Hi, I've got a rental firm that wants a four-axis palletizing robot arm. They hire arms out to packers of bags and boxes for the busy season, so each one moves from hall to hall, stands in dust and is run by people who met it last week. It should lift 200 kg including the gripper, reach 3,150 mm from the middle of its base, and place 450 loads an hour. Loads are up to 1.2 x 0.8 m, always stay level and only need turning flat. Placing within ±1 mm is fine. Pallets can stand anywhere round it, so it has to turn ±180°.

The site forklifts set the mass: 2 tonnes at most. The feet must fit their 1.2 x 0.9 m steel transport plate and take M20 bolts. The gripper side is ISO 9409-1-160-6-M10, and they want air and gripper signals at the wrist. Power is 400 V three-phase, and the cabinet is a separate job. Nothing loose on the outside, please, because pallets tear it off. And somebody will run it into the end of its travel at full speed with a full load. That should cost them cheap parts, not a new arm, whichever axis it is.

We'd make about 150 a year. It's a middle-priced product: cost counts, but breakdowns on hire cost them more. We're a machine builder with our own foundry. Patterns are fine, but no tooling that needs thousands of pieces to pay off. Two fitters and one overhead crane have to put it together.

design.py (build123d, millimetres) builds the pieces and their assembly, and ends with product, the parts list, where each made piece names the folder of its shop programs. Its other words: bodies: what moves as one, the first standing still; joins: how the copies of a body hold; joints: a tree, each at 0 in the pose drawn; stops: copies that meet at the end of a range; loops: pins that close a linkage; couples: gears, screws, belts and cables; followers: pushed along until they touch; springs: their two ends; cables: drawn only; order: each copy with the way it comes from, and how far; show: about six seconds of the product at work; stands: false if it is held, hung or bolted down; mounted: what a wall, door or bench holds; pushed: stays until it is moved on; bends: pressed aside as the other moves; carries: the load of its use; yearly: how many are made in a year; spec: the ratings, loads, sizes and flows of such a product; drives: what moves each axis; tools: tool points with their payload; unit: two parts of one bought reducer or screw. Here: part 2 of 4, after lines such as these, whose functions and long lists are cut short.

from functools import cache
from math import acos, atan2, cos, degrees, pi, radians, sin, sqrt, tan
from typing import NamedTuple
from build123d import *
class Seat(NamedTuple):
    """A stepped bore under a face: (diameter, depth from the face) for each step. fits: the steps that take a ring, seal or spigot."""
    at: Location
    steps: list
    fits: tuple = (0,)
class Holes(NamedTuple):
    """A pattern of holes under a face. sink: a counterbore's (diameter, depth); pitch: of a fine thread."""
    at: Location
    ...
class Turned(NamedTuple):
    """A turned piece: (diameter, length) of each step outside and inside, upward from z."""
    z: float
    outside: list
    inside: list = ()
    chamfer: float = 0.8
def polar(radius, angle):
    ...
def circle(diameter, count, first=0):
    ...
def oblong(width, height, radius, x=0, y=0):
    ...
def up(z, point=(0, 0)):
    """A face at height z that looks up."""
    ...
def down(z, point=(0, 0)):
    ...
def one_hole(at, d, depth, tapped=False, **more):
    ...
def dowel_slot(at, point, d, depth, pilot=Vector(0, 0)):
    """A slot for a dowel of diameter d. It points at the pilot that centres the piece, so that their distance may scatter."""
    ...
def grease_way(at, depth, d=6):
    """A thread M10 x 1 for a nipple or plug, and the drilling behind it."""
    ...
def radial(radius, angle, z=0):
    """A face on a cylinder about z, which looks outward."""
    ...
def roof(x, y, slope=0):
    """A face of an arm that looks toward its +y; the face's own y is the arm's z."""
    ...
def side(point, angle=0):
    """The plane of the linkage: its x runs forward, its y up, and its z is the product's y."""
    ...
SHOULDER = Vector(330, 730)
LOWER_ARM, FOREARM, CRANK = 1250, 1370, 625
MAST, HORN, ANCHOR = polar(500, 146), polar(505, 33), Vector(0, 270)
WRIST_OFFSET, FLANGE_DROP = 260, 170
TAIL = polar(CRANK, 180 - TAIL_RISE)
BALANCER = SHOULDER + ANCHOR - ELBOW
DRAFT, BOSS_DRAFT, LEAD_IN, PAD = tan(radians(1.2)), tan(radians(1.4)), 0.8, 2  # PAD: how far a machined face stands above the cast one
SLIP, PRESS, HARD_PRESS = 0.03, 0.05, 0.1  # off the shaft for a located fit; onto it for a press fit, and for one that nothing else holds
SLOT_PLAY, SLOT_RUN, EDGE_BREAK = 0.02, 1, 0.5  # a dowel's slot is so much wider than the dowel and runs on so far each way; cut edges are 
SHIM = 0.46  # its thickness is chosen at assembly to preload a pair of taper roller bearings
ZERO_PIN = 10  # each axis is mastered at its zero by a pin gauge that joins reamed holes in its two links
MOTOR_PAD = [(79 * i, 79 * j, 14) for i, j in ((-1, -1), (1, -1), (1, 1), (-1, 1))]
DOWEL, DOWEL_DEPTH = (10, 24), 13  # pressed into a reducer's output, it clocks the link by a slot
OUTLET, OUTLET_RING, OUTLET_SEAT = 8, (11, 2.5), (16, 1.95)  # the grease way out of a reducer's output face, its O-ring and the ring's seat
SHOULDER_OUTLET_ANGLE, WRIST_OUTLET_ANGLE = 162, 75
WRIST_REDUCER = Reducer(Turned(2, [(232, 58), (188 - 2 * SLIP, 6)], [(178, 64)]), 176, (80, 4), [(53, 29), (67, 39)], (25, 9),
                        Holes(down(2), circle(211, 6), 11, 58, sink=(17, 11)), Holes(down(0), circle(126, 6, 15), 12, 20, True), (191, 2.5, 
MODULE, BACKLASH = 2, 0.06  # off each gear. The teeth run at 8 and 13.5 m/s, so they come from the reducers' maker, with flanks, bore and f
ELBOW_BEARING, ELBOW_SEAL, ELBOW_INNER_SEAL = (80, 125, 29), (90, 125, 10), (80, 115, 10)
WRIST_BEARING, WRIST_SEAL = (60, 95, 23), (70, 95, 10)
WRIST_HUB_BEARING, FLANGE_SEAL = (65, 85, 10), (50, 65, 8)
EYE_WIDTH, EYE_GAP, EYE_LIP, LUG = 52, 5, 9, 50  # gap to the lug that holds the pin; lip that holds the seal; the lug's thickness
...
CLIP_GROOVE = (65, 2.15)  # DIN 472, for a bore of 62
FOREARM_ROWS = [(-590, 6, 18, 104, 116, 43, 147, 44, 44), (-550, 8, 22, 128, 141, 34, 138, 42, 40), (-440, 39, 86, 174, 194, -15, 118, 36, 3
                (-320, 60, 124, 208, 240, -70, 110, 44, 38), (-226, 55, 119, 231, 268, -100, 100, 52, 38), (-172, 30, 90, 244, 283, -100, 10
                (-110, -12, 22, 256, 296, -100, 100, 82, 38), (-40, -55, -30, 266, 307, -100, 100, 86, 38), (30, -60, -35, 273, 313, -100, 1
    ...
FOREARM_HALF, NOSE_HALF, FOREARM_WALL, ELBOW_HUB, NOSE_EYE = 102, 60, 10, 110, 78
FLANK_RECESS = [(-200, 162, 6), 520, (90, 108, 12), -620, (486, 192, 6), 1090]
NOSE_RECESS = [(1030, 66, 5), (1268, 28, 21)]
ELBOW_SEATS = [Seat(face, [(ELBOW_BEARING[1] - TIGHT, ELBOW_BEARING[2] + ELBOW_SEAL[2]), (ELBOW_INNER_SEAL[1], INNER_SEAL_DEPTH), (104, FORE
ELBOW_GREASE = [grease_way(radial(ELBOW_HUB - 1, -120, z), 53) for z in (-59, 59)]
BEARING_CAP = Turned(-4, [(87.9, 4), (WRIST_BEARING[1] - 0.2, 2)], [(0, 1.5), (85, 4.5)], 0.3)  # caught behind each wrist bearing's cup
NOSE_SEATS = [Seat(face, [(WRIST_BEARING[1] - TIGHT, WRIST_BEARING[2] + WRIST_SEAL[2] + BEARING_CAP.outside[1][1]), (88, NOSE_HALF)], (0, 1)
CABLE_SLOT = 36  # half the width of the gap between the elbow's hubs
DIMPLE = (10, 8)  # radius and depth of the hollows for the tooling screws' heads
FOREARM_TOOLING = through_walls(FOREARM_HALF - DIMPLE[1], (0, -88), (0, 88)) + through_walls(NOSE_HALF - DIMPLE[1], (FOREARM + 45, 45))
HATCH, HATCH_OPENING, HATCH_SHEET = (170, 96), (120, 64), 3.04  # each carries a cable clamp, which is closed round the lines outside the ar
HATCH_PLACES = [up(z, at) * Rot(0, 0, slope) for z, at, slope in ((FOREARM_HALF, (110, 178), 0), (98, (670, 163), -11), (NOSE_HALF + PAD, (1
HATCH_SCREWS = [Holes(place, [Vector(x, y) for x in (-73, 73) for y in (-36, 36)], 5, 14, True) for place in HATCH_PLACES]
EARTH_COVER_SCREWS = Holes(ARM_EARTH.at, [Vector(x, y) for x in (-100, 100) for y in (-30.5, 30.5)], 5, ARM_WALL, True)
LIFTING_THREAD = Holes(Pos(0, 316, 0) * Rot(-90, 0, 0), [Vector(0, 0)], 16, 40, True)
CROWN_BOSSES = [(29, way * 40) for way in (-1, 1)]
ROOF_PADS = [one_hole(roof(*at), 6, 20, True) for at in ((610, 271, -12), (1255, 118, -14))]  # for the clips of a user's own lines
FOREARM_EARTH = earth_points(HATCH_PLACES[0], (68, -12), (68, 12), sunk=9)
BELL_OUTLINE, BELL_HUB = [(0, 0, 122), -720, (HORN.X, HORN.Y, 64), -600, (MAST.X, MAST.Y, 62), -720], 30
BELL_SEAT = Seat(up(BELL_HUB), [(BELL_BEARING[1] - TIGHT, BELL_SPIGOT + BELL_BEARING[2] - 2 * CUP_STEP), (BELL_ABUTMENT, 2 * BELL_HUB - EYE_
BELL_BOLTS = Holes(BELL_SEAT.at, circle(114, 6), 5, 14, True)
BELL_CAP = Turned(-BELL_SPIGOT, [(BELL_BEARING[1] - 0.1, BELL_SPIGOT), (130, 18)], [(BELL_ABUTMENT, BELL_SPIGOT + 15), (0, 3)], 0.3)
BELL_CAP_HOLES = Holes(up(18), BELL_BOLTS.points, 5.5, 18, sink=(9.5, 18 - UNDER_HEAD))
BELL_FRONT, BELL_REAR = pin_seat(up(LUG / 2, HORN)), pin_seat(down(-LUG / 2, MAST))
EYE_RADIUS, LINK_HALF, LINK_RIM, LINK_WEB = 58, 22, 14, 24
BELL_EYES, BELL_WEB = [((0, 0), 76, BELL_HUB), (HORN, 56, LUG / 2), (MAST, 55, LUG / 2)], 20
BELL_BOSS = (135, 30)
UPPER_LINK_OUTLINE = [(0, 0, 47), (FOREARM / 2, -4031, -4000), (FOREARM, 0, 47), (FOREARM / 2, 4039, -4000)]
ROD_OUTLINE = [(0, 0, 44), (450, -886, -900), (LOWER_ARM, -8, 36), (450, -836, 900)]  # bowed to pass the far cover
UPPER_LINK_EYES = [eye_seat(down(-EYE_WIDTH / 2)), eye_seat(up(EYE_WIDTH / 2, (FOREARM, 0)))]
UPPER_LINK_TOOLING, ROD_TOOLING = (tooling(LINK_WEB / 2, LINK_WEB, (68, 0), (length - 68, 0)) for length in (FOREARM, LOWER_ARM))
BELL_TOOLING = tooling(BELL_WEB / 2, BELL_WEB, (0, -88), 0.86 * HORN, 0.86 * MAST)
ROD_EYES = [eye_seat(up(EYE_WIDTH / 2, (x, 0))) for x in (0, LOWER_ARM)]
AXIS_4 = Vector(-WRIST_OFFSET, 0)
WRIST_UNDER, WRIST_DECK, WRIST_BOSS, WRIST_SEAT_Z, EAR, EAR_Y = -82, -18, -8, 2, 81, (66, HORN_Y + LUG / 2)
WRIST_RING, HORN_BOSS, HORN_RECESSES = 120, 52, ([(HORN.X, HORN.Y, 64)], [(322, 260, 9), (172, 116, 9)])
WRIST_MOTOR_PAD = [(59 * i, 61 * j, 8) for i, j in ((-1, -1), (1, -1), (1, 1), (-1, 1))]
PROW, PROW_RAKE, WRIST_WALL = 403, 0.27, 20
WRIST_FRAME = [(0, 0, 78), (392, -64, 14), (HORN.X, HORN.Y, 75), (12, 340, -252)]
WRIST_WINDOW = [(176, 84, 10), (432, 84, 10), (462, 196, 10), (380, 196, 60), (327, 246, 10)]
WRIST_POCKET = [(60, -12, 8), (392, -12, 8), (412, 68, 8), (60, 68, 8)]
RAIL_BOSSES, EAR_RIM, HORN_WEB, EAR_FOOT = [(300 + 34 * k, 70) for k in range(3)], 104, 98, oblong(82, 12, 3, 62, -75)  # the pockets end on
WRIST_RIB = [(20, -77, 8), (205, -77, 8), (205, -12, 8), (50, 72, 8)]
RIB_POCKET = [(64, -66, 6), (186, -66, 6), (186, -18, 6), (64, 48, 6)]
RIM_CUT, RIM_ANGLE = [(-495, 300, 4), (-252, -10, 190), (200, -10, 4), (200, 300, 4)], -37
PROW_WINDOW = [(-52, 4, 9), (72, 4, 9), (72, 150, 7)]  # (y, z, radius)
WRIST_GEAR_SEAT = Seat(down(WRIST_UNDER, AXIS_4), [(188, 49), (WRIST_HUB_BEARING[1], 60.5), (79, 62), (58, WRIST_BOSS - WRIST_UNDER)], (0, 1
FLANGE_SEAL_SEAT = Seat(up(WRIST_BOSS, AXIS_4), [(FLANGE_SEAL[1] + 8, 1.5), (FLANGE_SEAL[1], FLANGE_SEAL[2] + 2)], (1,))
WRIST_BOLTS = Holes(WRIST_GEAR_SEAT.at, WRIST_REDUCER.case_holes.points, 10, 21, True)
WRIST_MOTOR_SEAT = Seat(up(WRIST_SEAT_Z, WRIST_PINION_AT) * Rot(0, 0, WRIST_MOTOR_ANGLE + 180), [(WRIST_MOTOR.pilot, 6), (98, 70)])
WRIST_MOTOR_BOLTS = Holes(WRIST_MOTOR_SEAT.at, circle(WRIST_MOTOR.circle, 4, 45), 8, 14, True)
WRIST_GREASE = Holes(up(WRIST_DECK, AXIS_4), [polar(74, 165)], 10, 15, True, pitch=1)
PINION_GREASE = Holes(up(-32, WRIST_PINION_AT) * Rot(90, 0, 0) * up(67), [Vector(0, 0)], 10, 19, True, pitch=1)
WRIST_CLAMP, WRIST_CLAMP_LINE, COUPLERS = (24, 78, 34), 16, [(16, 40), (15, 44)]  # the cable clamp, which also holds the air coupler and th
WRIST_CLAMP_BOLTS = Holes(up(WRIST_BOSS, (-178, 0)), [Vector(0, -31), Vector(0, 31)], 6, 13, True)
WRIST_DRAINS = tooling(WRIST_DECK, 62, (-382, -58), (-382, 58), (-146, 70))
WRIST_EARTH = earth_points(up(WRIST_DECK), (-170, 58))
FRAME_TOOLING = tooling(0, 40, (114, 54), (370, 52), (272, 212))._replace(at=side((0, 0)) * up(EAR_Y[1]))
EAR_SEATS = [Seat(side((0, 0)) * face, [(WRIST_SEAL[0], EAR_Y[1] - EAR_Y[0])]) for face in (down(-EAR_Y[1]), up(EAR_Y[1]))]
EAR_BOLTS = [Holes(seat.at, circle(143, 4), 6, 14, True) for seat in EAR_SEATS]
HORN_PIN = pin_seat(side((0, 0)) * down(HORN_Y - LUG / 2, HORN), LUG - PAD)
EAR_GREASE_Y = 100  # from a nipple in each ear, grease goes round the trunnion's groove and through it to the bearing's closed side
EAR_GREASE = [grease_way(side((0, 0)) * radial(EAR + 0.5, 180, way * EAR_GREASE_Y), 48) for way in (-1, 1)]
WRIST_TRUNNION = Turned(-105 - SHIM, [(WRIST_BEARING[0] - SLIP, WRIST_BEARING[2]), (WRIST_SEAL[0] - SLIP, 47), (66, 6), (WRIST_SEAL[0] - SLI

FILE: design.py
TRUNNION_GREASE = [one_hole(down(WRIST_TRUNNION.z), 8, 80), one_hole(radial(33, 0, EAR_GREASE_Y - EAR_Y[1] - SHIM), 5, 31)]
WRIST_TRUNNION_HOLES = Holes(up(12), EAR_BOLTS[0].points, 6.6, 12, sink=(11, 7))
FLANGE_HEIGHT = 28
TOOL_FLANGE = Turned(0, [(200, 10), (182, 18)], [(100, 8), (46, 11), (WRIST_REDUCER.spigot[0], 9)])  # ISO 9409-1-160-6-M10
TOOL_THREADS = Holes(down(0), circle(160, 6), 10, 18, True)
TOOL_DOWEL = Holes(down(0), [polar(80, 30)], 10, 12)
FLANGE_HOLES = Holes(down(0), WRIST_REDUCER.output_holes.points, 13.5, FLANGE_HEIGHT, sink=(20, 14))
FLANGE_DOWEL, NECK_LEVEL = dowel_slot(up(FLANGE_HEIGHT), WRIST_REDUCER.dowel, DOWEL[0], DOWEL_DEPTH), 18.5
FLANGE_ZERO = one_hole(radial(TOOL_FLANGE.outside[1][0] / 2, 90, NECK_LEVEL), ZERO_PIN, 12)
# A plate that is dowelled to the wrist's far side reaches down past the reducer, and guides the pin gauge into the flange's neck
ZERO_PLATE, ZERO_DROP, ZERO_PAD, ZERO_DOWEL = (44, 130, 12.7), 51, oblong(50, 42, 5, 0, 48), (6, 24)
ZERO_PLATE_AT = side((WRIST_OFFSET, NECK_LEVEL - FLANGE_DROP + ZERO_DROP)) * up(EAR_Y[1])
ZERO_PLATE_SCREWS = Holes(ZERO_PLATE_AT, [Vector(-11, 36), Vector(11, 56)], 6, 14, True)
ZERO_DOWEL_SEATS = Holes(ZERO_PLATE_AT, [Vector(-at.X, at.Y) for at in ZERO_PLATE_SCREWS.points], ZERO_DOWEL[0], ZERO_DOWEL[1] / 2)
ZERO_PLATE_HOLES = [Holes(up(ZERO_PLATE[2]), points, d, ZERO_PLATE[2]) for points, d in ((ZERO_PLATE_SCREWS.points, 6.6), (ZERO_DOWEL_SEATS.points[:1], ZERO_DOWEL[0]), ([Vector(0, -ZERO_DROP)], ZERO_PIN))]
ZERO_PLATE_SLOT = dowel_slot(up(ZERO_PLATE[2]), ZERO_DOWEL_SEATS.points[1], ZERO_DOWEL[0], ZERO_PLATE[2], ZERO_DOWEL_SEATS.points[0])
FLANGE_OUTLET = Holes(up(FLANGE_HEIGHT), [WRIST_REDUCER.outlet], OUTLET, FLANGE_HEIGHT - NECK_LEVEL, sink=OUTLET_SEAT)
FLANGE_DRAIN = grease_way(radial(TOOL_FLANGE.outside[1][0] / 2, WRIST_OUTLET_ANGLE, NECK_LEVEL), 34, 9)  # the grease outlet of axis 4
FLANGE_SLEEVE = Turned(0, [(46 + PRESS, 11), (62, 4.7), (52.8, 7), (49, 3.4), (52.8, 5), (FLANGE_SEAL[0], 121.9)], [(40, 153)])  # its collar is caught under the reducer
FLANGE_SLEEVE_RING = (49, 2.5)

# ---- Balancer: z runs from the elbow toward the anchor
BARREL, BARREL_WALL, BARREL_FROM, BARREL_LENGTH = 266.7, 15.875, 116, 724  # tube of 10 1/2 x 5/8 inch
BARREL_BORE, BARREL_CHAMFER = 235.5, 0.4  # the bore is honed
BARREL_CIRCLE, BARREL_SPIGOT, HEAD_TOP = circle(249, 12, 15), (BARREL_BORE - 2 * SLIP, 10), 99
BARREL_THREADS = [Holes(face, BARREL_CIRCLE, 8, 17, True) for face in (down(0), up(BARREL_LENGTH))]
PISTON_DISC, ROD_SEAT, SEAT_STEP = 29, 37, 10
SPRING_STEPS = [(182, SEAT_STEP), (140, 12)]  # they centre the ends of both springs, and the first is the inner one's seat
SPRINGS = [(228, 22, 9.5, "right"), (178, 18, 11.5, "left")]  # outside, wire, active coils, hand
PRELOADS = (200, 135)  # how far each is pressed with the lower arm upright
ROD_D, ROD_LENGTH, ROD_END, CROSS_PIN, CROSS_PIN_AT, EYE_NECK, EYE_BOSS = 38, 769, 44, 16, 68, (88, 40), 53
END_CAP = Turned(-32, [*SPRING_STEPS[::-1], BARREL_SPIGOT, (BARREL, 38)], [(42, 16), (48, 54)])
END_CAP_HOLES = Holes(up(38), BARREL_CIRCLE, 9, 38, sink=(14, 23))
BUSH_GREASE = [one_hole(radial(BARREL / 2, 270, 13), 10, 23, True, pitch=1, sink=(19, 14)), one_hole(radial(BARREL / 2 - 14, 270, 13), 9, 96)]  # a sunk nipple feeds the gap between the two bushes
END_CAP_DRAIN = [Holes(up(38), [polar(104, 150)], *hole) for hole in ((12, 12, True), (8, 38 + BARREL_SPIGOT[1]))]
GLAND_BOLTS = Holes(up(38), CAP_CIRCLE, 5, 14, True)
GLAND = Turned(0, [(100, 10)], [(46, 7), (40, 3)], 0.5)
BUSH, BUSH_PITCH = Turned(0, [(48 + PRESS, 24)], [(ROD_D + 0.15, 24)]), 30
WIPER, GUIDE_STRIP = (ROD_D, 46, 7), (BARREL_BORE - 5.2, BARREL_BORE - 0.2, 15)
PISTON = Turned(0, [(BARREL_BORE - 3, 6.9), (GUIDE_STRIP[0], 15.2), (BARREL_BORE - 3, 6.9), *SPRING_STEPS, (54, 10)], [(33, 20), (22, ROD_SEAT - 20), (ROD_D + SLIP, 24)])
PISTON_VENTS = Holes(down(0), circle(90, 6), 14, PISTON_DISC + sum(step for _, step in SPRING_STEPS))
ROD_THREAD = Holes(down(0), [Vector(0, 0)], 20, 36, True)
NECK_STOCK = 5  # on the end of the rod eye's neck, as cast
ROD_CROSS_HOLE, ROD_CHAMFER = Holes(up(ROD_LENGTH + ROD_END - CROSS_PIN_AT) * Rot(90, 0, 0) * up(ROD_D / 2), [Vector(0, 0)], CROSS_PIN, ROD_D), 0.4
HEAD_EYE, ROD_EYE = eye_seat(down(-EYE_WIDTH / 2)), eye_seat(down(-EYE_WIDTH / 2) * Rot(0, 0, 30))
HEAD_HOLES = Holes(Rot(0, 90, 0) * down(HEAD_TOP), BARREL_CIRCLE, 9, BARREL_FROM - HEAD_TOP, sink=(14, 11.5))
HEAD_BREATHER = Holes(HEAD_HOLES.at, [Vector(-80, 0)], 12, 28, True, sink=(22, 3))  # a jacking screw in its place takes the springs' load off the pins for a change
HEAD_THREAD, HEAD_LUG = one_hole(roof(52, 61), 6, 14, True), (-33, -42, 14)
ROD_SOCKET = Seat(Rot(0, -90, 0) * up(EYE_NECK[0]), [(ROD_D + SLIP, EYE_NECK[0] - ROD_END)])
CROSS_PIN_HOLE = Holes(Pos(-CROSS_PIN_AT, 0, 0) * Rot(90, 0, 0) * up(EYE_NECK[1]), [Vector(0, 0)], CROSS_PIN, 2 * EYE_NECK[1])
PIN_LOCK = Holes(down(PAD - EYE_WIDTH / 2, (-CROSS_PIN_AT, -29)), [Vector(0, 0)], 10, EYE_WIDTH / 2 - PAD, True)
PISTON_AT = BALANCER.length - ROD_END - ROD_LENGTH - ROD_SEAT
DRAWN_OUT = BALANCER.length - (LOWER_ARM - ANCHOR.Y)
SPRING_ENDS = [(PISTON_AT + PISTON_DISC + SEAT_STEP * k, BARREL_FROM + BARREL_LENGTH - BARREL_SPIGOT[1] - SEAT_STEP * k) for k in range(len(SPRINGS))]


# ---- Sketches and features that many pieces share
def corners(points):
    """The circles that round the corners (x, y, radius) of an anticlockwise polygon; a hollow corner's radius is negative."""
    circles = []
    for k, (x, y, radius) in enumerate(points):
        here = Vector(x, y)
        back, on = ((Vector(points[i % len(points)][:2]) - here).normalized() for i in (k - 1, k + 1))
        centre = here + (back + on).normalized() * (radius / sin(acos(back.dot(on)) / 2))
        circles.append((centre.X, centre.Y, radius if on.cross(back).Z > 0 else -radius))
    return circles


def both_halves(half):
    return corners(half + [(x, -y, radius) for x, y, radius in half[::-1] if y])


def outline(shape, inset=0):
    """A face drawn anticlockwise round circles (x, y, radius), joined by tangents, or by an arc where its radius stands between them."""
    if len(shape) == 1:
        return Pos(*shape[0][:2]) * Face(Wire.make_circle(shape[0][2] - inset))
    circles = []
    for k, item in enumerate(shape):
        if isinstance(item, tuple):
            circles.append((Vector(item[:2]), item[2]))
            continue
        (*a, ra), (*b, rb) = shape[k - 1], shape[(k + 1) % len(shape)]
        chord = Vector(b) - Vector(a)
        angle = degrees(acos(((item - ra) ** 2 + chord.length ** 2 - (item - rb) ** 2) / (2 * abs(item - ra) * chord.length)))
        circles.append((Vector(a) + chord.normalized().rotate(Axis.Z, angle if item > 0 else -angle) * abs(item - ra), item))
    pairs = list(zip(circles, circles[1:] + circles[:1]))
    normals = [degrees(atan2((b - a).Y, (b - a).X) - acos(round((ra - rb) / (b - a).length, 10))) for (a, ra), (b, rb) in pairs]
    edges = []
    for k, ((a, ra), (b, rb)) in enumerate(pairs):
        sweep_angle = (normals[k] - normals[k - 1]) % 360 - (360 if ra < 0 else 0)
        edges.append(Edge.make_three_point_arc(*(a + polar(ra - inset, normals[k - 1] + sweep_angle * t) for t in (0, 0.5, 1))))
        start, end = a + polar(ra - inset, normals[k]), b + polar(rb - inset, normals[k])
        if (end - start).length > 0.01:
            edges.append(Edge.make_line(start, end))
    return Face(Wire(edges))


def slab(shape, start, end, edge=0, inset=0, parting=None, draft=DRAFT):
    """An outline raised from start to end, with draft away from the parting (start, if none is given) and its free edges rounded."""
    levels = [start, end] if parting is None else [start, parting, end]
    with BuildPart(mode=Mode.PRIVATE) as body:
        loft([Pos(0, 0, z) * outline(shape, inset + draft * abs(z - levels[-2])) for z in sorted(levels)], ruled=True)
        if edge:
            free = [end] if parting is None else [start, end]
            fillet([e for e in body.edges() if any(abs(e.center().Z - z) < 1e-4 for z in free)], edge)
    return body.part


def boss(point, radius, start, end, edge=0, parting=None):
    return slab([(*tuple(point)[:2], radius)], start, end, edge, parting=parting, draft=BOSS_DRAFT)


def block(x, y, z):
    """A box between the limits given for each axis."""
    return Pos(x[0], y[0], z[0]) * Solid.make_box(x[1] - x[0], y[1] - y[0], z[1] - z[0])


def contour(piece):
    """The (radius, z) corners of a turned piece's outside and inside, both upward, with the chamfers of their edges."""
    sides = []
    for steps, way in ((piece.outside, 1), (piece.inside or [(0, sum(length for _, length in piece.outside))], -1)):
        points, z = [], piece.z
        for k, (d, length) in enumerate(steps):
            low, high = (piece.chamfer if d and (i in (-1, len(steps)) or way * (d - steps[i][0]) > 2 * piece.chamfer and not is_groove(steps, i, way)) else 0 for i in (k - 1, k + 1))
            points += [(d / 2 - way * low, z)] * bool(low) + [(d / 2, z + low), (d / 2, z + length - high)] + [(d / 2 - way * high, z + length)] * bool(high)
            z += length
        sides.append(points)
    return sides


def is_groove(steps, k, way=1):
    return way > 0 and 0 < k < len(steps) - 1 and steps[k - 1][0] > steps[k][0] < steps[k + 1][0]


def half_section(points):
    return Face(Wire.make_polygon([(r, 0, z) for r, z in points]))


def section_of(piece):
    outside, inside = contour(piece)
    return half_section(outside + inside[::-1])


def bore(*seats):
    """Cuts stepped bores, with a lead-in before each fit."""
    for seat in seats:
        points, top = [], 0
        for k, (d, depth) in enumerate(seat.steps):
            entry = [(d / 2 + LEAD_IN, -top), (d / 2, -top - LEAD_IN)] if k in seat.fits else [(d / 2, -top)]
            points, top = points + entry + [(d / 2, -depth)], depth
        revolve(seat.at * half_section([(0, 1), (points[0][0], 1), *points, (0, -top)]), Axis(seat.at), mode=Mode.SUBTRACT)


def spots(holes, lift=0):
    return [holes.at * up(lift, point) for point in holes.points]


def on_shoulder(seat):
    """Where the ring in a seat's last fit bears."""
    return seat.at * up(-seat.steps[seat.fits[-1]][1])


def heads(holes):
    """Where the screw heads bear in a pattern of clearance holes."""
    return spots(holes, -holes.sink[1] if holes.sink else 0)


def drill(*patterns):
    for holes in patterns:
        with Locations(*spots(holes)):
            for d, depth in [(holes.d, holes.depth)] + [holes.sink] * bool(holes.sink):
                Cylinder(d / 2, depth, align=HANGING, mode=Mode.SUBTRACT)


def slot_ends(slot):
    return [(way * SLOT_RUN, 0, slot.d / 2) for way in (-1, 1)]


def cut_slot(slot):
    """Cuts a dowel's slot, with its lead-in."""
    extrude(slot.at * outline(slot_ends(slot)), -slot.depth, mode=Mode.SUBTRACT)
    add(slot.at * slab(slot_ends(slot), -EDGE_BREAK, 0, draft=-1), mode=Mode.SUBTRACT)


def machine(*pairs):
    for seat, holes in pairs:
        bore(seat)
        drill(holes)


def tooth_gaps(teeth):
    """All that lies round an involute spur gear of 20 degrees, which has a tooth on +x."""
    pitch = MODULE * teeth / 2
    base, root, tip = pitch * cos(radians(20)), pitch - 1.25 * MODULE, pitch + MODULE + 0.2

    def half_angle(r):
        pressure = acos(base / max(r, base))
        return degrees((pi * MODULE / 2 - BACKLASH) / (2 * pitch) + tan(radians(20)) - radians(20) - tan(pressure) + pressure)

    edges, step = [], 360 / teeth
    for k in range(teeth):
        rising, falling = ([polar(r, k * step + way * half_angle(r)) for r in (root, pitch, tip)] for way in (-1, 1))
        edges += [Edge.make_three_point_arc(*rising), Edge.make_line(rising[2], falling[2]), Edge.make_three_point_arc(*falling[::-1]),
                  Edge.make_line(falling[0], polar(root, (k + 1) * step - half_angle(root)))]
    return Face(Wire.make_circle(tip + 2), [Wire(edges)])


def keyway(motor):
    """Width of a hub's keyway and its reach from the axis, to DIN 6885."""
    return motor.key[0], motor.shaft[0] / 2 + {10: 3.3, 6: 2.8}[motor.key[0]]


def faired(rows, count):
    """Rows at even steps of x, on curves through the given ones that never overshoot them."""
    rates = [[(v - u) / (b[0] - a[0]) for u, v in zip(a, b)] for a, b in zip(rows, rows[1:])]
    slopes = [rates[0], *([2 * p * q / (p + q) if p * q > 0 else 0 for p, q in zip(a, b)] for a, b in zip(rates, rates[1:])), rates[-1]]
    out = []
    for i in range(count):
        x = rows[0][0] + (rows[-1][0] - rows[0][0]) * i / (count - 1)
        k = max(j for j in range(len(rows) - 1) if rows[j][0] <= x)
        h = rows[k + 1][0] - rows[k][0]
        t = (x - rows[k][0]) / h
        out.append([(1 + 2 * t) * (1 - t) ** 2 * a + t * (1 - t) ** 2 * h * p + t * t * (3 - 2 * t) * b + t * t * (t - 1) * h * q for a, b, p, q in zip(rows[k], rows[k + 1], slopes[k], slopes[k + 1])])
    return out

def forearm_beam(wall=0):
    """The forearm's chamfered box; with a wall, the room inside it."""
    sections = []
    for x, bottom, low, high, top, near, far, keel, ridge in faired(FOREARM_ROWS, 36)[bool(wall):]:
        middle, half = (near + far) / 2, (far - near) / 2 - 1.2 * wall
        right = [(bottom + wall + 1.5, keel - 0.4 * wall), (low + 0.3 * wall, half), (high - 0.3 * wall, half), (top - wall - 1.2, ridge - 0.4 * wall)]
        points = [(bottom + wall - 0.5, 0), *right, (top - wall, 0), *((y, -z) for y, z in right[::-1])]
        sections.append(Face(Wire.make_polygon([(x, y, middle + z) for y, z in points])))
    return sections


STANDING, HANGING = (Align.CENTER, Align.CENTER, Align.MIN), (Align.CENTER, Align.CENTER, Align.MAX)


# ---- Castings: each as it leaves the sand without its stock, then as machined
def tower(inset=0, top=TOWER_TOP, bottom=PAD):
    """The two sections of the base's rear tower."""
    sections = []
    for z in (bottom, top):
        back, half = TOWER_BACK - (z - PAD) * tan(radians(TOWER_LEAN)), TOWER_HALF[0] + (TOWER_HALF[1] - TOWER_HALF[0]) * z / TOWER_TOP
        sections.append(Pos(0, 0, z) * outline(oblong(back - 150 - 2 * inset, 2 * (half - inset), 12, (back + 150) / 2)))
    return sections


def tower_notch(inset=0):
    """The gap between neck and tower, in which the stop lever's post swings."""
    notch = corners([(0, SKIRT_TOP - 3, 30), (TOWER_FRONT - 3, SKIRT_TOP - 3, 34), (TOWER_FRONT + 3, 420, 30), (0, 420, 30)])
    return Plane.XZ.offset(-200) * outline(notch, inset)


def lid_opening():
    return LID_AT * slab(oblong(*LID_OPENING, 10), -40, 30, inset=-0.6)


@cache
def base_room():
    with BuildPart() as room:
        loft(tower(20, STOP_AT.position.Z - BASE_WALL, -1))
        extrude(tower_notch(-24), 400, (0, -1, 0), mode=Mode.SUBTRACT)
        add(STOP_AT * boss((0, 0), STOP_BOSS, 0, -STOP_SEAT.steps[0][1], 4), mode=Mode.SUBTRACT)
        add(slab(both_halves(SKIRT_PLAN), -1, DECK_UNDER, 12, BASE_WALL, draft=0.8 * SKIRT_LEAN))
        add(lid_opening())
        extrude(PLATE_AT * outline(oblong(*PLATE_OPENING, 12)), 30, both=True)
        extrude(PLATE_AT * outline(oblong(*CLAMP_PASSAGE[:2], 12)), -CLAMP_PASSAGE[2])
    return room.part


@cache
def base_skin():
    with BuildPart() as skirt_panels:
        add(slab(both_halves(SKIRT_PLAN), 10, 200, inset=-9, draft=SKIRT_LEAN))
        extrude(Plane.XZ * outline(corners(SKIRT_PANEL)), 400, both=True, mode=Mode.INTERSECT)
    with BuildPart() as foot:
        add(slab(both_halves(FOOT_PLAN), PAD, 100))
        revolve(half_section([(0, 0), (FOOT_REACH + FOOT_TOP / FOOT_SLOPE, 0), (0, FOOT_TOP + FOOT_SLOPE * FOOT_REACH)]), mode=Mode.INTERSECT)
        fillet(foot.faces().sort_by(Axis.Z)[-1].edges().filter_by(lambda edge: edge.distance_to((0, 0, FOOT_TOP)) > 200), 8)
        add([slab([(*at, FOOT_DISH)], FOOT_TOP, FOOT_TOP + 20, draft=-1.5) for at in FEET], mode=Mode.SUBTRACT)
    with BuildPart() as collar:
        revolve(half_section([(194, SKIRT_TOP - 5), (221, SKIRT_TOP - 5), (219.5, COLLAR_TOP), (196, COLLAR_TOP)]))
        add(slab(COLLAR_GAP, COLLAR_TOP, SKIRT_TOP - 5), mode=Mode.SUBTRACT)
    with BuildPart() as base:
        loft(tower())
        fillet(base.edges().group_by(Axis.Z)[-1], 6)
        extrude(tower_notch(), 400, (0, -1, 0), mode=Mode.SUBTRACT)
        add([STOP_AT * slab(shape, 0, STOP_DEPTH, inset=stock, draft=-BOSS_DRAFT) for shape, stock in ((STOP_FAN, FAN_STOCK), ([(0, 0, STOP_ROOM)], 0))], mode=Mode.SUBTRACT)
        for way in (-1, 1):
            add(Pos(0, way * 142.4, 0) * Rot(90 + way * PANEL_LEAN, 0, 0) * slab(corners(TOWER_PANEL), way * 40, 0, 3))
        add(slab(both_halves(SKIRT_PLAN), 4, SKIRT_TOP, 16, draft=SKIRT_LEAN))
        add(skirt_panels.part)
        add(foot.part)
        add([boss(at, FOOT_PAD, PAD + 1, 0) for at in FEET])
        add(collar.part)
        add(INDEX_AT * slab(BASE_INDEX, SKIRT_TOP - 20, SKIRT_TOP + PAD, 1))
        add(boss((0, 0), DECK_BOSS, SKIRT_TOP - 5, DECK))
        add(LID_AT * slab(oblong(LID[0] + 42, LID[1], 10, 21), -22, 0, inset=-2))
    return base.part


def make_base():
    with BuildPart() as base:
        add(base_skin())
        add(base_room(), mode=Mode.SUBTRACT)
        extrude(STOP_AT * outline(STOP_FAN), STOP_DEPTH, mode=Mode.SUBTRACT)
        bore(BASE_SEAT, STOP_SEAT)
        drill(BASE_BOLTS, ANCHOR_HOLES, DOWEL_HOLES, LID_SCREWS, PLATE_SCREWS, BASE_POSTS, BASE_EARTH, BASE_ZERO, BASE_OUTLET, *BASE_DRAIN)
        cut_slot(BASE_DOWEL)
    return base.part


def cheek(inner, outer, ring):
    """One cheek in the plane of the linkage, with its pockets, its cable window and the ring that holds a reducer."""
    way = 1 if outer > inner else -1
    with BuildPart() as body:
        add(slab([(0, 0, ring - 5), *corners(CHEEK_FOOT)[1:-1]], inner + way, outer - 3 * way, 6))
        for pocket, depth in CHEEK_POCKETS:
            add(slab(corners(pocket), outer, outer - way * (3 + depth), 5), mode=Mode.SUBTRACT)
        add(slab(corners(INNER_POCKET), inner, inner + way * 18, 5), mode=Mode.SUBTRACT)
        add(slab(corners(CHEEK_WINDOW), outer, inner), mode=Mode.SUBTRACT)
        add(boss((0, 0), ring + 1, inner, outer, 6 if way < 0 else 0))
    return body.part


def rear_wall():
    """It sweeps from the near cheek round the floor's corner and falls to the lifting eye."""
    with BuildPart() as wall:
        add(slab(corners(REAR_WALL_PLAN), TABLE_FLOOR[0] + 20, SHOULDER.Y))
        extrude(Plane.XZ * outline(corners(REAR_WALL)), 400, both=True, mode=Mode.INTERSECT)
    return wall.part


def dog_slot(below=1):
    """The slot through the floor, and the nests of the crush tubes at its ends."""
    return [DOG_AT * slab(shape, -depth, below, draft=-DRAFT) for shape, depth in ((DOG_SLOT, DOG_TONGUE[2]), (CRUSH_NESTS, CRUSH_SUNK))]


@cache
def turntable_casting():
    with BuildPart() as table:
        add(slab(corners(TABLE_PLAN), *TABLE_FLOOR, 6, parting=400))
        add(boss((0, 0), TABLE_RING, TABLE_FLOOR[0] + 1, TABLE_UNDER))
        add([DOG_AT * slab(DOG_PAD, -10, 0), DOG_AT * slab(CRUSH_NESTS, -10, -PAD, inset=-16)])
        add(INDEX_AT * slab(TABLE_INDEX, TABLE_FLOOR[0] + 1, TABLE_UNDER + 1, 1))
        add(boss((0, 0), 156, TABLE_FLOOR[1] - 1, DRUM_TOP, 12))
        add(boss((0, 0), 103, DRUM_TOP - 1, SEAL_TOP, 4))
        for rib in TABLE_BUFFER_RIBS:
            loft([up(TABLE_FLOOR[1] - 1, tuple(TABLE_BUFFER.at.position)[:2]) * outline(rib, -2), TABLE_BUFFER.at * outline(rib)])
        with Locations(TURN_MOTOR_SEAT.at):
            add(boss((0, 0), 66, TABLE_FLOOR[1] - MOTOR_SEAT - 1, -20))
            add(slab(MOTOR_PAD, -34, 0))
        with Locations(side(SHOULDER)):
            add(cheek(*NEAR_CHEEK, NEAR_RING))
            add(cheek(*FAR_CHEEK, FAR_RING))
            add(slab([(-60, 186, 12), (60, 186, 12), (ANCHOR.X, ANCHOR.Y, 62)], *ANCHOR_LUG, 6))
            add(boss(ANCHOR, ANCHOR_BOSS, -260, BALANCER_Y + EYE_WIDTH / 2 + EYE_GAP))
            add(slab([(-40, 160, 26), (MAST.X, MAST.Y, 66), -520, (-290, -150, 30), (-180, -60, 10)], *MAST_WEB[::-1], 6))
            add(boss(MAST, MAST_BOSS, 230, ROD_Y - EYE_WIDTH / 2 - EYE_GAP))
            add(boss(MAST, 48, 175, MAST_BACK, 2), mode=Mode.SUBTRACT)
            add(slab(corners(STOP_LUG), -150, -270, 3, parting=-200))
            add(slab(corners(STOP_POCKET), -271, -256, 3), mode=Mode.SUBTRACT)
            add(slab(corners(STOP_HOLLOW), -149, -192, 4), mode=Mode.SUBTRACT)
            add(slab(corners(FAR_LOBE), FAR_CHEEK[0] + 3, FAR_CHEEK[1] - 6, 5, parting=200))
            add(slab(corners(FAR_HORN), 203, FAR_CHEEK[1] - 4, 5, parting=220))
            add(Rot(0, 0, LEDGE_SLOPE) * slab(corners(LEDGE), ARM_HALF + PAD, 210, 2, parting=FAR_CHEEK[0]))
            add(slab(corners(APRON), -200, 170, parting=0, draft=0.002))
            add(slab(corners(NOSE_PAD), -64, 64, 2, parting=0))
            for y in (-48, 48):
                add(slab(corners(NOSE_RIB), y - 12, y + 12, 2, inset=1, parting=y))
        add(rear_wall())
        add(LIFTING_PLACES[1] * slab(corners(LIFTING_LUG), 0, 46, 5, parting=23))
        with Locations(*LIFTING_PLACES):
            add(slab(corners(LIFTING_EYE), -12, 58, parting=23, draft=-DRAFT), mode=Mode.SUBTRACT)
        add(boss((0, 0), GEAR_ROOM, TABLE_UNDER - 1, GEAR_ROOF, 3), mode=Mode.SUBTRACT)
        add(dog_slot(), mode=Mode.SUBTRACT)
        split(bisect_by=Plane.XY.offset(MAST_TOP), keep=Keep.BOTTOM)
    return table.part


def make_turntable():
    with BuildPart() as table:
        add(turntable_casting())
        bore(TABLE_SEAT, TABLE_BEARING_SEAT, TURN_SEAL_SEAT, TURN_MOTOR_SEAT, NEAR_SEAT, FAR_SEAT, ANCHOR_SEAT, MAST_SEAT)
        drill(TABLE_BOLTS, CRUSH_THREADS, TURN_MOTOR_BOLTS, NEAR_BOLTS, FAR_BOLTS, TABLE_GREASE, TABLE_DRAINS, TABLE_POSTS, TABLE_EARTH, *PIN_DRAWS, *CHEEK_TOOLING)
        drill(DOG_DOWEL_SEATS, TABLE_BUFFER, *TABLE_ZEROS)
    return table.part


def cover_dome():
    with BuildPart() as dome:
        add(boss((0, 0), COVER_DOME, COVER_FLANGE, COVER_HEIGHT - PAD, 3))
        add(slab(MOTOR_PAD, COVER_HEIGHT - PAD - 1, COVER_HEIGHT))
    return dome.part


def cover_hollow(stock=0):
    return boss((0, 0), COVER_RECESS.steps[0][0] / 2 - 4 + BOSS_DRAFT * stock, -stock, COVER_FLOOR, 3)


def make_shoulder_cover():
    with BuildPart() as cover:
        Cylinder(COVER / 2, COVER_FLANGE, align=STANDING)
        chamfer(cover.edges().filter_by(GeomType.CIRCLE), LEAD_IN)
        add(cover_dome())
        add(cover_hollow(), mode=Mode.SUBTRACT)
        bore(COVER_RECESS, COVER_PILOT)
        drill(COVER_HOLES, COVER_MOTOR_BOLTS, COVER_GREASE)
    return cover.part


def scoop(wall=0):
    """The hollow under the crotch, into which the forearm's belly folds."""
    return Pos(ARM_CROTCH, -125, 0) * Rot(0, 0, 10.5) * Pos(-420, -420, 0) * Rot(0, 90, 0) * Solid.make_cylinder(420 + wall, 510)


def foot_opening(end, far, rear):
    """An opening in the lower arm's foot, from the front to y = rear. Its end sweeps into the near plate, which carries the arm's side load."""
    near, start, front = ARM_SLOT[0], -190, -210
    shape = [(start, near, 8), (end - DRAFT * near, near, FOOT_SWEEP), (end - DRAFT * far, far, 8), (start, far, 8)]
    return Solid.extrude(Plane.XZ.offset(-front) * outline(corners(shape)), (0, rear - front, 0))


@cache
def lower_arm_room():
    """The lower arm's hollow, with the slot in its foot, the front window, the cable hole and the gap of the fork."""
    inner = ARM_HALF - PAD - ARM_WALL
    with BuildPart() as room:
        add(slab(ARM_OUTLINE, -inner, inner, 8, ARM_WALL, parting=0))
        split(bisect_by=Plane.YZ.offset(ARM_CROTCH - ARM_WALL), keep=Keep.BOTTOM)
        add([place * slab(PEDESTAL_ROOM, -10, min(z + BUFFER_PAD, ARM_FLANK) - ARM_WALL, 6, parting=0) for place, z in PEDESTALS])
        add(scoop(15), mode=Mode.SUBTRACT)
        add(foot_opening(ARM_WINDOW[0] - 20, ARM_SLOT[1], 190))
        add(foot_opening(*ARM_WINDOW, -100))
        add(slab(CRANK_RELIEF, ARM_HALF, ARM_SLOT[1], inset=-ARM_WALL), mode=Mode.SUBTRACT)
        add(slab(FOOT_PLATE, -ARM_HALF, ARM_SLOT[0]), mode=Mode.SUBTRACT)
        extrude(Plane.XZ * outline(oblong(400, 2 * ARM_FORK, 30, ARM_CROTCH + 200)), 190, both=True)
        with Locations(Plane.YZ.offset(ARM_CROTCH) * Pos(CROTCH_HOLE[1], 0)):
            Cylinder(CROTCH_HOLE[0] / 2, 80)
    return room.part.solids().sort_by(SortBy.VOLUME)[-1]


@cache
def lower_arm_skin():
    with BuildPart() as arm:
        add(slab(ARM_OUTLINE, PAD - ARM_HALF, ARM_HALF - PAD, 11, parting=0))
        add([place * slab(corners(PEDESTAL), -10 - ARM_WALL, min(z + BUFFER_PAD, ARM_FLANK) - 1, 3, parting=0) for place, z in PEDESTALS])
        add(slab([TINE_MARK], 10 - ARM_FLANK, ARM_FLANK - 10, 3, parting=0))
        for way in (-1, 1):
            add(slab(ARM_OUTLINE, way * ARM_HALF, way * ARM_FLANK, inset=17, draft=0.6), mode=Mode.SUBTRACT)
        add(boss((0, 0), ARM_BOSS, 10 - ARM_HALF, -ARM_HALF))
        add([boss((LOWER_ARM, 0), TINE_BOSS, way * (ARM_HALF - 10), way * ARM_HALF) for way in (-1, 1)])
        add(BACK_BUFFER_BOLTS.at * slab(oblong(BACK_BUFFER[0], BACK_BUFFER[1] + BUFFER_SHOULDER, 8, 0, BUFFER_SHOULDER / 2), BACK_BUFFER_BOLTS.at.position.Z, BUFFER_SUNK, inset=-3))
        add(FRONT_BUFFER_BOLTS.at * slab(oblong(*FRONT_BUFFER[:2], 6), -10, 0, inset=-3, draft=0.2))
        add(slab(CRANK_RELIEF, ARM_HALF, RELIEF_Y, 4), mode=Mode.SUBTRACT)
        add(scoop(), mode=Mode.SUBTRACT)
    return arm.part


def make_lower_arm():
    with BuildPart() as arm:
        add(lower_arm_skin())
        add(lower_arm_room(), mode=Mode.SUBTRACT)
        bore(ARM_PILOT, ARM_BEARING_SEAT, *TINE_SEATS)
        extrude(BACK_BUFFER_BOLTS.at * outline(BUFFER_POCKET), BUFFER_SUNK + 1, mode=Mode.SUBTRACT)
        drill(ARM_BOLTS, *TINE_BOLTS, BACK_BUFFER_BOLTS, FRONT_BUFFER_BOLTS, *ARM_TOOLING)
        drill(EARTH_COVER_SCREWS, ARM_ZERO, ARM_EARTH, ARM_WIRE_HOLES, ARM_CLAMP_SCREWS, SCOOP_HOLE, *TINE_HOLES, *ARM_BUFFERS, ARM_OUTLET, *ARM_DRAIN)
        cut_slot(ARM_DOWEL)
    return arm.part


def fork_gap(pin, way):
    """The room in which the rear link's eye swings; way points along x toward the lever's hub."""
    shape = [(0, 0, 57), (-90, 85, 57), (-90, -110, 57), (100, -110, 57)]
    shape = [(pin[0] + way * x, pin[1] + y, radius) for x, y, radius in shape[::way]]
    return slab(shape, DRIVE_LINK_Y - FORK_GAP, DRIVE_LINK_Y + FORK_GAP, 3, parting=DRIVE_LINK_Y)


@cache
def crank_skin():
    with BuildPart() as crank:
        add(slab(CRANK_OUTLINE, CRANK_FACE + 4, ARM_HALF - 5, 6, parting=DRIVE_LINK_Y))
        add(boss((0, 0), CRANK_DISC, CRANK_FACE + PAD, DRIVE_LINK_Y + 8, 4, DRIVE_LINK_Y))
        add(boss((0, 0), CRANK_DISC - 14, CRANK_FACE, CRANK_FACE + 20, 5), mode=Mode.SUBTRACT)
        add(boss((0, 0), CRANK_BOSS, DRIVE_LINK_Y, ARM_HALF))
        add(boss((0, 0), CRANK_HUB, DRIVE_LINK_Y, CRANK_FACE))
        for face, floor in zip((CRANK_FACE, ARM_HALF), CRANK_WEB):
            add(slab(CRANK_POCKET, face, floor, 6), mode=Mode.SUBTRACT)
        add(slab(corners(CRANK_RIB), CRANK_WEB[1] - 1, CRANK_RIB_TOP, 2))
        add(slab([(CRANK - 85, 0, 53), (CRANK, 0, FORK_END + 1)], DRIVE_LINK_Y - FORK_HALF, DRIVE_LINK_Y + FORK_HALF, 4, parting=DRIVE_LINK_Y))
        add(CRANK_PIN_SEAT.at * boss((0, 0), FORK_BOSS, -6, 0))
        add(slab(oblong(30, 46, 4, -CRANK_DISC), CRANK_FACE + 8, DRIVE_LINK_Y + 3, parting=DRIVE_LINK_Y))  # cast pointer
    return crank.part

def make_crank():
    with BuildPart() as crank:
        add(crank_skin())
        add(fork_gap((CRANK, 0), -1), mode=Mode.SUBTRACT)
        bore(CRANK_SEAT, CRANK_PIN_SEAT)
        extrude(CRANK_BUFFER_AT * outline(CRANK_BUFFER_POCKET), CRANK_SHOULDER + 1, mode=Mode.SUBTRACT)
        drill(CRANK_BOLTS, CRANK_PIN_BOLTS, CRANK_BUFFER_BOLTS, CRANK_TOOLING, CRANK_ZERO, CRANK_OUTLET, *CRANK_DRAIN)
        cut_slot(CRANK_DOWEL)
    return crank.part


def forearm_openings():
    """The cable slots under the elbow and round the wrist's eye, and the hatches."""
    return [slab(corners([(-150, -170, 20), (210, -170, 20), (210, 100, 20), (-150, 60, 20)]), -CABLE_SLOT, CABLE_SLOT, parting=0),
            slab(corners([(FOREARM - 85, 10, 10), (FOREARM + 130, -70, 10), (FOREARM + 130, 150, 10), (FOREARM - 85, 150, 10)]), -21, 21, parting=0),
            *(place * slab(oblong(*HATCH_OPENING, 12), -40, 40, inset=-0.8) for place in HATCH_PLACES)]


def forearm_dimples():
    return [spot * boss((0, 0), DIMPLE[0], 2 * DIMPLE[1], 0, 2) for holes in FOREARM_TOOLING for spot in spots(holes)]


@cache
def forearm_room():
    with BuildPart() as room:
        loft(forearm_beam(FOREARM_WALL))
        for way in (-1, 1):
            add(boss((0, 0), 96, way * 110, way * 40), mode=Mode.SUBTRACT)
            add(boss((FOREARM, 0), 70, way * 70, way * 20), mode=Mode.SUBTRACT)
        add(LIFTING_THREAD.at * boss((0, 0), 24, 0, -32), mode=Mode.SUBTRACT)
        add([spot * boss((0, 0), 15, 0, -FOREARM_EARTH.depth) for spot in spots(FOREARM_EARTH)], mode=Mode.SUBTRACT)
        add(forearm_openings())
    return room.part.solids().sort_by(SortBy.VOLUME)[-1]


@cache
def forearm_skin():
    with BuildPart() as arm:
        loft(forearm_beam())
        for way in (-1, 1):
            add(slab(FLANK_RECESS, way * 103, way * 96, inset=-5, draft=1.2), mode=Mode.SUBTRACT)
            add(slab(NOSE_RECESS, way * 62, way * 55, inset=-4, draft=1), mode=Mode.SUBTRACT)
        add(boss((0, 0), ELBOW_HUB, -FOREARM_HALF, FOREARM_HALF, parting=0))
        add(boss((FOREARM, 0), NOSE_EYE + 1, -NOSE_HALF, NOSE_HALF, parting=0))
        add(slab([(TAIL.X, TAIL.Y, FORK_END + 1), (TAIL.X + 78, TAIL.Y + 42, 64)], DRIVE_LINK_Y - FORK_HALF, DRIVE_LINK_Y + FORK_HALF, 4, parting=DRIVE_LINK_Y))
        add(TAIL_PIN_SEAT.at * boss((0, 0), FORK_BOSS, -6, 0))
        add([place * slab(oblong(*HATCH, 12), -36, 0, inset=-1.5) for place in HATCH_PLACES])
        add(LIFTING_THREAD.at * slab(oblong(92, 64, 8), -18, 0, inset=-3, draft=0.15))
        add([LIFTING_THREAD.at * boss(at, 11, -20, -1, 2) for at in CROWN_BOSSES])
        add([hole.at * Rot(90, 0, 0) * slab(oblong(36, 16, 3, 0, -8), -20, 20, 2, parting=0) for hole in ROOF_PADS])
        add(forearm_dimples(), mode=Mode.SUBTRACT)
    return arm.part


def make_forearm():
    with BuildPart() as arm:
        add(forearm_skin())
        add(forearm_room(), mode=Mode.SUBTRACT)
        add(fork_gap(tuple(TAIL), 1), mode=Mode.SUBTRACT)
        bore(*ELBOW_SEATS, *NOSE_SEATS, TAIL_PIN_SEAT)
        drill(TAIL_PIN_BOLTS, *HATCH_SCREWS, LIFTING_THREAD, FOREARM_EARTH, *FOREARM_TOOLING, *ROOF_PADS, *ELBOW_GREASE[0], *ELBOW_GREASE[1])
    return arm.part


def ribbed_lever(shape, half, rim, web, eyes):
    """A cast lever with a raised rim on both sides of its web; eyes: (centre, radius, half width)."""
    with BuildPart() as lever:
        add(slab(shape, -half, half, 4, parting=0))
        for way in (-1, 1):
            add(slab(shape, way * (half + 1), way * web / 2, 4, rim, draft=0.1), mode=Mode.SUBTRACT)
        add([boss(centre, radius, -width, width, parting=0) for centre, radius, width in eyes])
    return lever.part


def rear_link_casting():
    return ribbed_lever(REAR_LINK_OUTLINE, REAR_LINK_HALF - PAD, 13, REAR_LINK_WEB, [((x, 0), REAR_LINK_EYE, REAR_LINK_HALF) for x in (0, LOWER_ARM)])


def make_rear_link():
    with BuildPart() as link:
        add(rear_link_casting())
        bore(*REAR_LINK_SEATS)
        drill(REAR_LINK_TOOLING)
        with Locations(*[(x, 0, CLIP_LEVEL) for x in (0, LOWER_ARM)]):
            Cylinder(CLIP_GROOVE[0] / 2, CLIP_GROOVE[1], align=STANDING, mode=Mode.SUBTRACT)
    return link.part


def upper_link_casting():
    return ribbed_lever(UPPER_LINK_OUTLINE, LINK_HALF, LINK_RIM, LINK_WEB, [((x, 0), EYE_RADIUS, EYE_WIDTH / 2) for x in (0, FOREARM)])


def make_upper_link():
    with BuildPart() as link:
        add(upper_link_casting())
        machine(*UPPER_LINK_EYES)
        drill(UPPER_LINK_TOOLING)
    return link.part


def levelling_rod_casting():
    return ribbed_lever(ROD_OUTLINE, LINK_HALF, LINK_RIM, LINK_WEB, [((x, 0), EYE_RADIUS, EYE_WIDTH / 2) for x in (0, LOWER_ARM)])


def make_levelling_rod():
    with BuildPart() as rod:
        add(levelling_rod_casting())
        machine(*ROD_EYES)
        drill(ROD_TOOLING)
    return rod.part


def bell_crank_casting():
    with BuildPart() as bell:
        add(ribbed_lever(BELL_OUTLINE, LUG / 2 - PAD, 20, BELL_WEB, BELL_EYES))
        add(boss(BELL_BOSS, 14, -BELL_WEB, BELL_WEB, 4, parting=0))
    return bell.part


def make_bell_crank():
    with BuildPart() as bell:
        add(bell_crank_casting())
        machine((BELL_SEAT, BELL_BOLTS), BELL_FRONT, BELL_REAR)
        drill(BELL_TOOLING)
    return bell.part


def cradle(z, inset=0, rear=-135, far=100):
    """The plan of the wrist's cradle at height z; its prow rakes forward."""
    front, near = inset - PROW - PROW_RAKE * (z - WRIST_UNDER), inset - 150
    return Pos(0, 0, z) * outline(corners([(front, near, 70 - inset), (rear, near, 50), (rear, far, 8), (front, far, 8)]))


@cache
def wrist_housing_casting():
    with BuildPart() as wrist:
        loft([cradle(WRIST_UNDER + 3), cradle(HORN.Y)], ruled=True)
        loft([cradle(z, WRIST_WALL, 0, 150) for z in (WRIST_DECK, HORN.Y + 1)], ruled=True, mode=Mode.SUBTRACT)
        extrude(Rot(0, 0, RIM_ANGLE) * Plane.XZ.location * outline(corners(RIM_CUT)), 600, both=True, mode=Mode.SUBTRACT)
        extrude(Plane.YZ.offset(-PROW) * outline(corners(PROW_WINDOW)), 100, both=True, mode=Mode.SUBTRACT)
        add(block((-198, 0), (-200, -103), (-100, 100)), mode=Mode.SUBTRACT)
        with BuildPart(mode=Mode.PRIVATE) as frame:
            add(slab(WRIST_FRAME, HORN_Y - LUG / 2 + PAD, EAR_Y[1] - PAD, 4, parting=HORN_Y))
            add(slab(corners(WRIST_WINDOW), 70, 140, parting=HORN_Y, draft=-DRAFT) - boss(HORN, HORN_WEB, 100, 141, parting=HORN_Y), mode=Mode.SUBTRACT)
            add(slab(corners(WRIST_POCKET), 80, 106, 4) - [boss((0, 0), EAR_RIM, HORN_Y, 79), *(boss(at, 11, HORN_Y, 79) for at in RAIL_BOSSES)], mode=Mode.SUBTRACT)
            add([slab(recess, 83, 94, 3) for recess in HORN_RECESSES], mode=Mode.SUBTRACT)
            add(boss(HORN, HORN_BOSS, HORN_Y, HORN_Y - LUG / 2))
        with Locations(side((0, 0))):
            add(frame.part)
            add(slab(corners(WRIST_RIB), -EAR_Y[0] - 4, 4 - EAR_Y[1], 4))
            add(slab(corners(RIB_POCKET), -160, -104, 4) - boss((0, 0), EAR_RIM, -103, -161), mode=Mode.SUBTRACT)
            add(slab(EAR_FOOT, -EAR_Y[0] - 6, PAD - EAR_Y[1]))
            add([boss((0, 0), EAR + 1, way * EAR_Y[0], way * EAR_Y[1]) for way in (-1, 1)])
        add(ZERO_PLATE_AT * slab(ZERO_PAD, -8, 0))
        add(boss(AXIS_4, WRIST_RING, WRIST_UNDER + 12, WRIST_UNDER))
        add(boss(AXIS_4, 54, WRIST_DECK - 1, WRIST_BOSS, 3))
        add(WRIST_CLAMP_BOLTS.at * slab(oblong(*WRIST_CLAMP[:2], 3), WRIST_DECK - WRIST_BOSS - 1, 0, inset=-2))
        with Locations(WRIST_MOTOR_SEAT.at):
            add(slab(oblong(124, 116, 36), -10, WRIST_UNDER + 2 - WRIST_SEAT_Z, 3))
            add(slab(oblong(40, 44, 4, -47), -10, WRIST_UNDER + 2.5 - WRIST_SEAT_Z, 2, draft=0))
            add(slab(WRIST_MOTOR_PAD, -22, 0, draft=0))
    return wrist.part


def make_wrist_housing():
    with BuildPart() as wrist:
        add(wrist_housing_casting())
        bore(WRIST_GEAR_SEAT, FLANGE_SEAL_SEAT, WRIST_MOTOR_SEAT, *EAR_SEATS)
        drill(WRIST_BOLTS, WRIST_MOTOR_BOLTS, WRIST_CLAMP_BOLTS, WRIST_GREASE, PINION_GREASE, *EAR_BOLTS, WRIST_DRAINS, FRAME_TOOLING)
        drill(WRIST_EARTH, ZERO_PLATE_SCREWS, ZERO_DOWEL_SEATS, *EAR_GREASE[0], *EAR_GREASE[1])
        machine(HORN_PIN)
    return wrist.part


@cache
def balancer_head_casting():
    with BuildPart() as head:
        with Locations(Rot(0, 90, 0) * up(HEAD_TOP)):
            Cylinder(BARREL / 2, BARREL_FROM - HEAD_TOP, align=STANDING)
            Cylinder(BARREL_SPIGOT[0] / 2, BARREL_FROM + BARREL_SPIGOT[1] - HEAD_TOP, align=STANDING)
        for way in (-1, 1):
            split(bisect_by=Plane((HEAD_TOP, 0, 0), z_dir=(1, 0, way * DRAFT)))
        add(slab([(0, 0, 61), (HEAD_TOP + 4, -52, 8), (HEAD_TOP + 4, 52, 8)], PAD - EYE_WIDTH / 2, EYE_WIDTH / 2 - PAD, 4, parting=0))
        add(slab([HEAD_LUG], 2 * PAD - EYE_WIDTH / 2, EYE_WIDTH / 2 - 2 * PAD, 3, parting=0))
        add(boss((0, 0), EYE_BOSS, -EYE_WIDTH / 2, EYE_WIDTH / 2, parting=0))
    return head.part


def make_balancer_head():
    with BuildPart() as head:
        add(balancer_head_casting())
        chamfer(head.faces().sort_by(Axis.X)[-1].edges(), LEAD_IN)
        machine(HEAD_EYE)
        drill(HEAD_HOLES, HEAD_BREATHER, HEAD_THREAD)
    return head.part


def rod_eye_casting():
    length, half = EYE_NECK
    with BuildPart() as eye:
        add(boss((0, 0), 60, PAD - EYE_WIDTH / 2, EYE_WIDTH / 2 - PAD, 4, 0))
        add(slab(oblong(length + NECK_STOCK, 2 * half, NECK_STOCK, -(length + NECK_STOCK) / 2), PAD - EYE_WIDTH / 2, EYE_WIDTH / 2 - PAD, 3, parting=0))
        add(boss((0, 0), EYE_BOSS, -EYE_WIDTH / 2, EYE_WIDTH / 2, parting=0))
    return eye.part


def make_rod_eye():
    with BuildPart() as eye:
        add(rod_eye_casting())
        split(bisect_by=Plane.YZ.offset(-EYE_NECK[0]))
        machine(ROD_EYE, (ROD_SOCKET, CROSS_PIN_HOLE))
        drill(PIN_LOCK)
    return eye.part


# ---- Turned, milled and cut pieces
def turned(piece, *patterns):
    with BuildPart() as part:
        revolve(section_of(piece))
        drill(*patterns)
    return part.part


def make_link_pin():
    return turned(LINK_PIN, LINK_PIN_HOLES)


def make_anchor_pin():
    return turned(ANCHOR_PIN, ANCHOR_THREAD)


def make_fork_pin():
    return turned(FORK_PIN, FORK_PIN_HOLES, FORK_DRAW)


def make_fork_cap():
    return turned(FORK_CAP, FORK_CAP_THREAD)


def make_stop_pin():
    return turned(STOP_PIN)


def make_eye_cap():
    return turned(EYE_CAP, EYE_CAP_HOLES)


def make_bell_cap():
    return turned(BELL_CAP, BELL_CAP_HOLES)


def make_wrist_bearing_cap():
    return turned(BEARING_CAP)


def make_elbow_shaft():
    return turned(ELBOW_SHAFT, ELBOW_SHAFT_HOLES, ELBOW_SHAFT_THREAD)


def make_near_trunnion():
    return turned(NEAR_TRUNNION, TRUNNION_HOLES)


def make_far_trunnion():
    return turned(FAR_TRUNNION, TRUNNION_HOLES, ELBOW_DRAW)


def make_wrist_trunnion():
    return turned(WRIST_TRUNNION, WRIST_TRUNNION_HOLES, *TRUNNION_GREASE)


def make_crank_shaft():
    return turned(CRANK_SHAFT)


def make_turn_sleeve():
    return turned(TURN_SLEEVE)


def make_flange_sleeve():
    return turned(FLANGE_SLEEVE)


def make_tool_flange():
    with BuildPart() as flange:
        revolve(section_of(TOOL_FLANGE))
        drill(TOOL_THREADS, TOOL_DOWEL, FLANGE_HOLES, FLANGE_ZERO, FLANGE_OUTLET, *FLANGE_DRAIN)
        cut_slot(FLANGE_DOWEL)
    return flange.part


def make_end_cap():
    return turned(END_CAP, END_CAP_HOLES, GLAND_BOLTS, *BUSH_GREASE, *END_CAP_DRAIN)


def make_gland():
    return turned(GLAND, EYE_CAP_HOLES)


def make_rod_bush():
    return turned(BUSH)


def make_piston():
    return turned(PISTON, PISTON_VENTS)


def tube(inside, outside, length):
    with BuildPart() as part:
        with BuildSketch():
            Circle(outside / 2)
            Circle(inside / 2, mode=Mode.SUBTRACT)
        extrude(amount=length)
    return part.part


def make_sleeve_liner():
    return tube(*SLEEVE_LINER)


def make_elbow_shim():
    return tube(ELBOW_BEARING[0] + 0.3, ELBOW_SEAL[0] - 1, SHIM)


def make_wrist_shim():
    with BuildPart() as shim:
        add(tube(WRIST_SEAL[0] + 0.4, WRIST_TRUNNION.outside[-1][0] - 2, SHIM))
        drill(WRIST_TRUNNION_HOLES)
    return shim.part


def make_crush_tube():
    with BuildPart() as crush:
        with BuildSketch(Plane.YZ), Locations((0, CRUSH_SIDE / 2)):
            RectangleRounded(CRUSH_SIDE, CRUSH_SIDE, CRUSH_CORNER)
            RectangleRounded(CRUSH_SIDE - 2 * CRUSH_WALL, CRUSH_SIDE - 2 * CRUSH_WALL, CRUSH_CORNER - CRUSH_WALL, mode=Mode.SUBTRACT)
        extrude(amount=CRUSH_LENGTH)
        drill(*CRUSH_HOLES, CRUSH_TRIGGER)
    return crush.part

def make_barrel():
    with BuildPart() as barrel:
        add(tube(BARREL_BORE, BARREL, BARREL_LENGTH))
        chamfer(barrel.edges().filter_by(GeomType.CIRCLE).group_by(SortBy.RADIUS)[-1], BARREL_CHAMFER)
        drill(*BARREL_THREADS)
    return barrel.part


def make_piston_rod():
    with BuildPart() as rod:
        Cylinder(ROD_D / 2, ROD_LENGTH, align=STANDING)
        chamfer(rod.edges().filter_by(GeomType.CIRCLE), ROD_CHAMFER)
        drill(ROD_THREAD, ROD_CROSS_HOLE)
    return rod.part


def spring(k):
    outside, wire, *_ = SPRINGS[k]
    return tube(outside - 2 * wire, outside, SPRING_ENDS[k][1] - SPRING_ENDS[k][0])


def make_outer_spring():
    return spring(0)


def make_inner_spring():
    return spring(1)


def make_stop_dog():
    with BuildPart() as dog:
        Box(*DOG, align=(Align.MIN, Align.CENTER, Align.MIN))
        Box(DOG_HEEL[0], DOG[1], DOG_HEEL[1], align=(Align.MIN, Align.CENTER, Align.MIN))
        with Locations((TONGUE_X, 0)):
            Box(*DOG_TONGUE, align=HANGING)
        drill(DOG_THREAD, DOG_DOWEL_HOLE)
        cut_slot(DOG_DOWEL_SLOT)
    return dog.part


def make_dog_plate():
    with BuildPart() as plate:
        Box(*DOG_PLATE, align=STANDING)
        drill(DOG_PLATE_HOLE)
    return plate.part


def make_stop_lever():
    half, (post, top) = LEVER_WIDTH / 2, STOP_POST
    with BuildPart() as lever:
        add(block((-half, STOP_REACH + post / 2 + 1), (-half, half), (0, LEVER_HEIGHT)))
        with Locations((STOP_REACH, 0)):
            Cylinder(post / 2, top, align=STANDING)
        chamfer(lever.edges().sort_by(Axis.Z)[-1], LEAD_IN)
        bore(LEVER_BORE)
    return lever.part


def panel(size, thickness, screws, opening=None):
    with BuildPart() as part:
        with BuildSketch():
            RectangleRounded(*size, 10)
            with Locations(*screws.points):
                Circle(5.5 / 2, mode=Mode.SUBTRACT)
            if opening:
                RectangleRounded(*opening, 12, mode=Mode.SUBTRACT)
        extrude(amount=thickness)
    return part.part


def make_battery_lid():
    with BuildPart() as lid:
        add(panel(LID, SHEET, LID_SCREWS))
        drill(LID_THREADS)
    return lid.part


def make_connector_plate():
    with BuildPart() as plate:
        add(panel(PLATE, SHEET, PLATE_SCREWS))
        with BuildSketch():
            for middle, span in (POWER_SOCKET, SIGNAL_SOCKET):
                with Locations(middle):
                    RectangleRounded(35, span - 18, 3)
            with Locations(AIR_INLET):
                Circle(20.5 / 2)
        extrude(amount=SHEET, mode=Mode.SUBTRACT)
        drill(*PLATE_THREADS)
    return plate.part


def make_clamp_plate():
    with BuildPart() as plate:
        extrude(outline(CLAMP_PLATE), SHEET)
        Hole(CLAMP_BORE / 2)
        drill(CLAMP_SCREWS, TABLE_CLAMP_SCREWS)
    return plate.part


def make_zero_plate():
    with BuildPart() as plate:
        extrude(outline(oblong(*ZERO_PLATE[:2], 6)), ZERO_PLATE[2])
        drill(*ZERO_PLATE_HOLES)
        cut_slot(ZERO_PLATE_SLOT)
    return plate.part


def make_plate_gasket():
    return panel(PLATE, GASKET, PLATE_SCREWS, PLATE_OPENING)
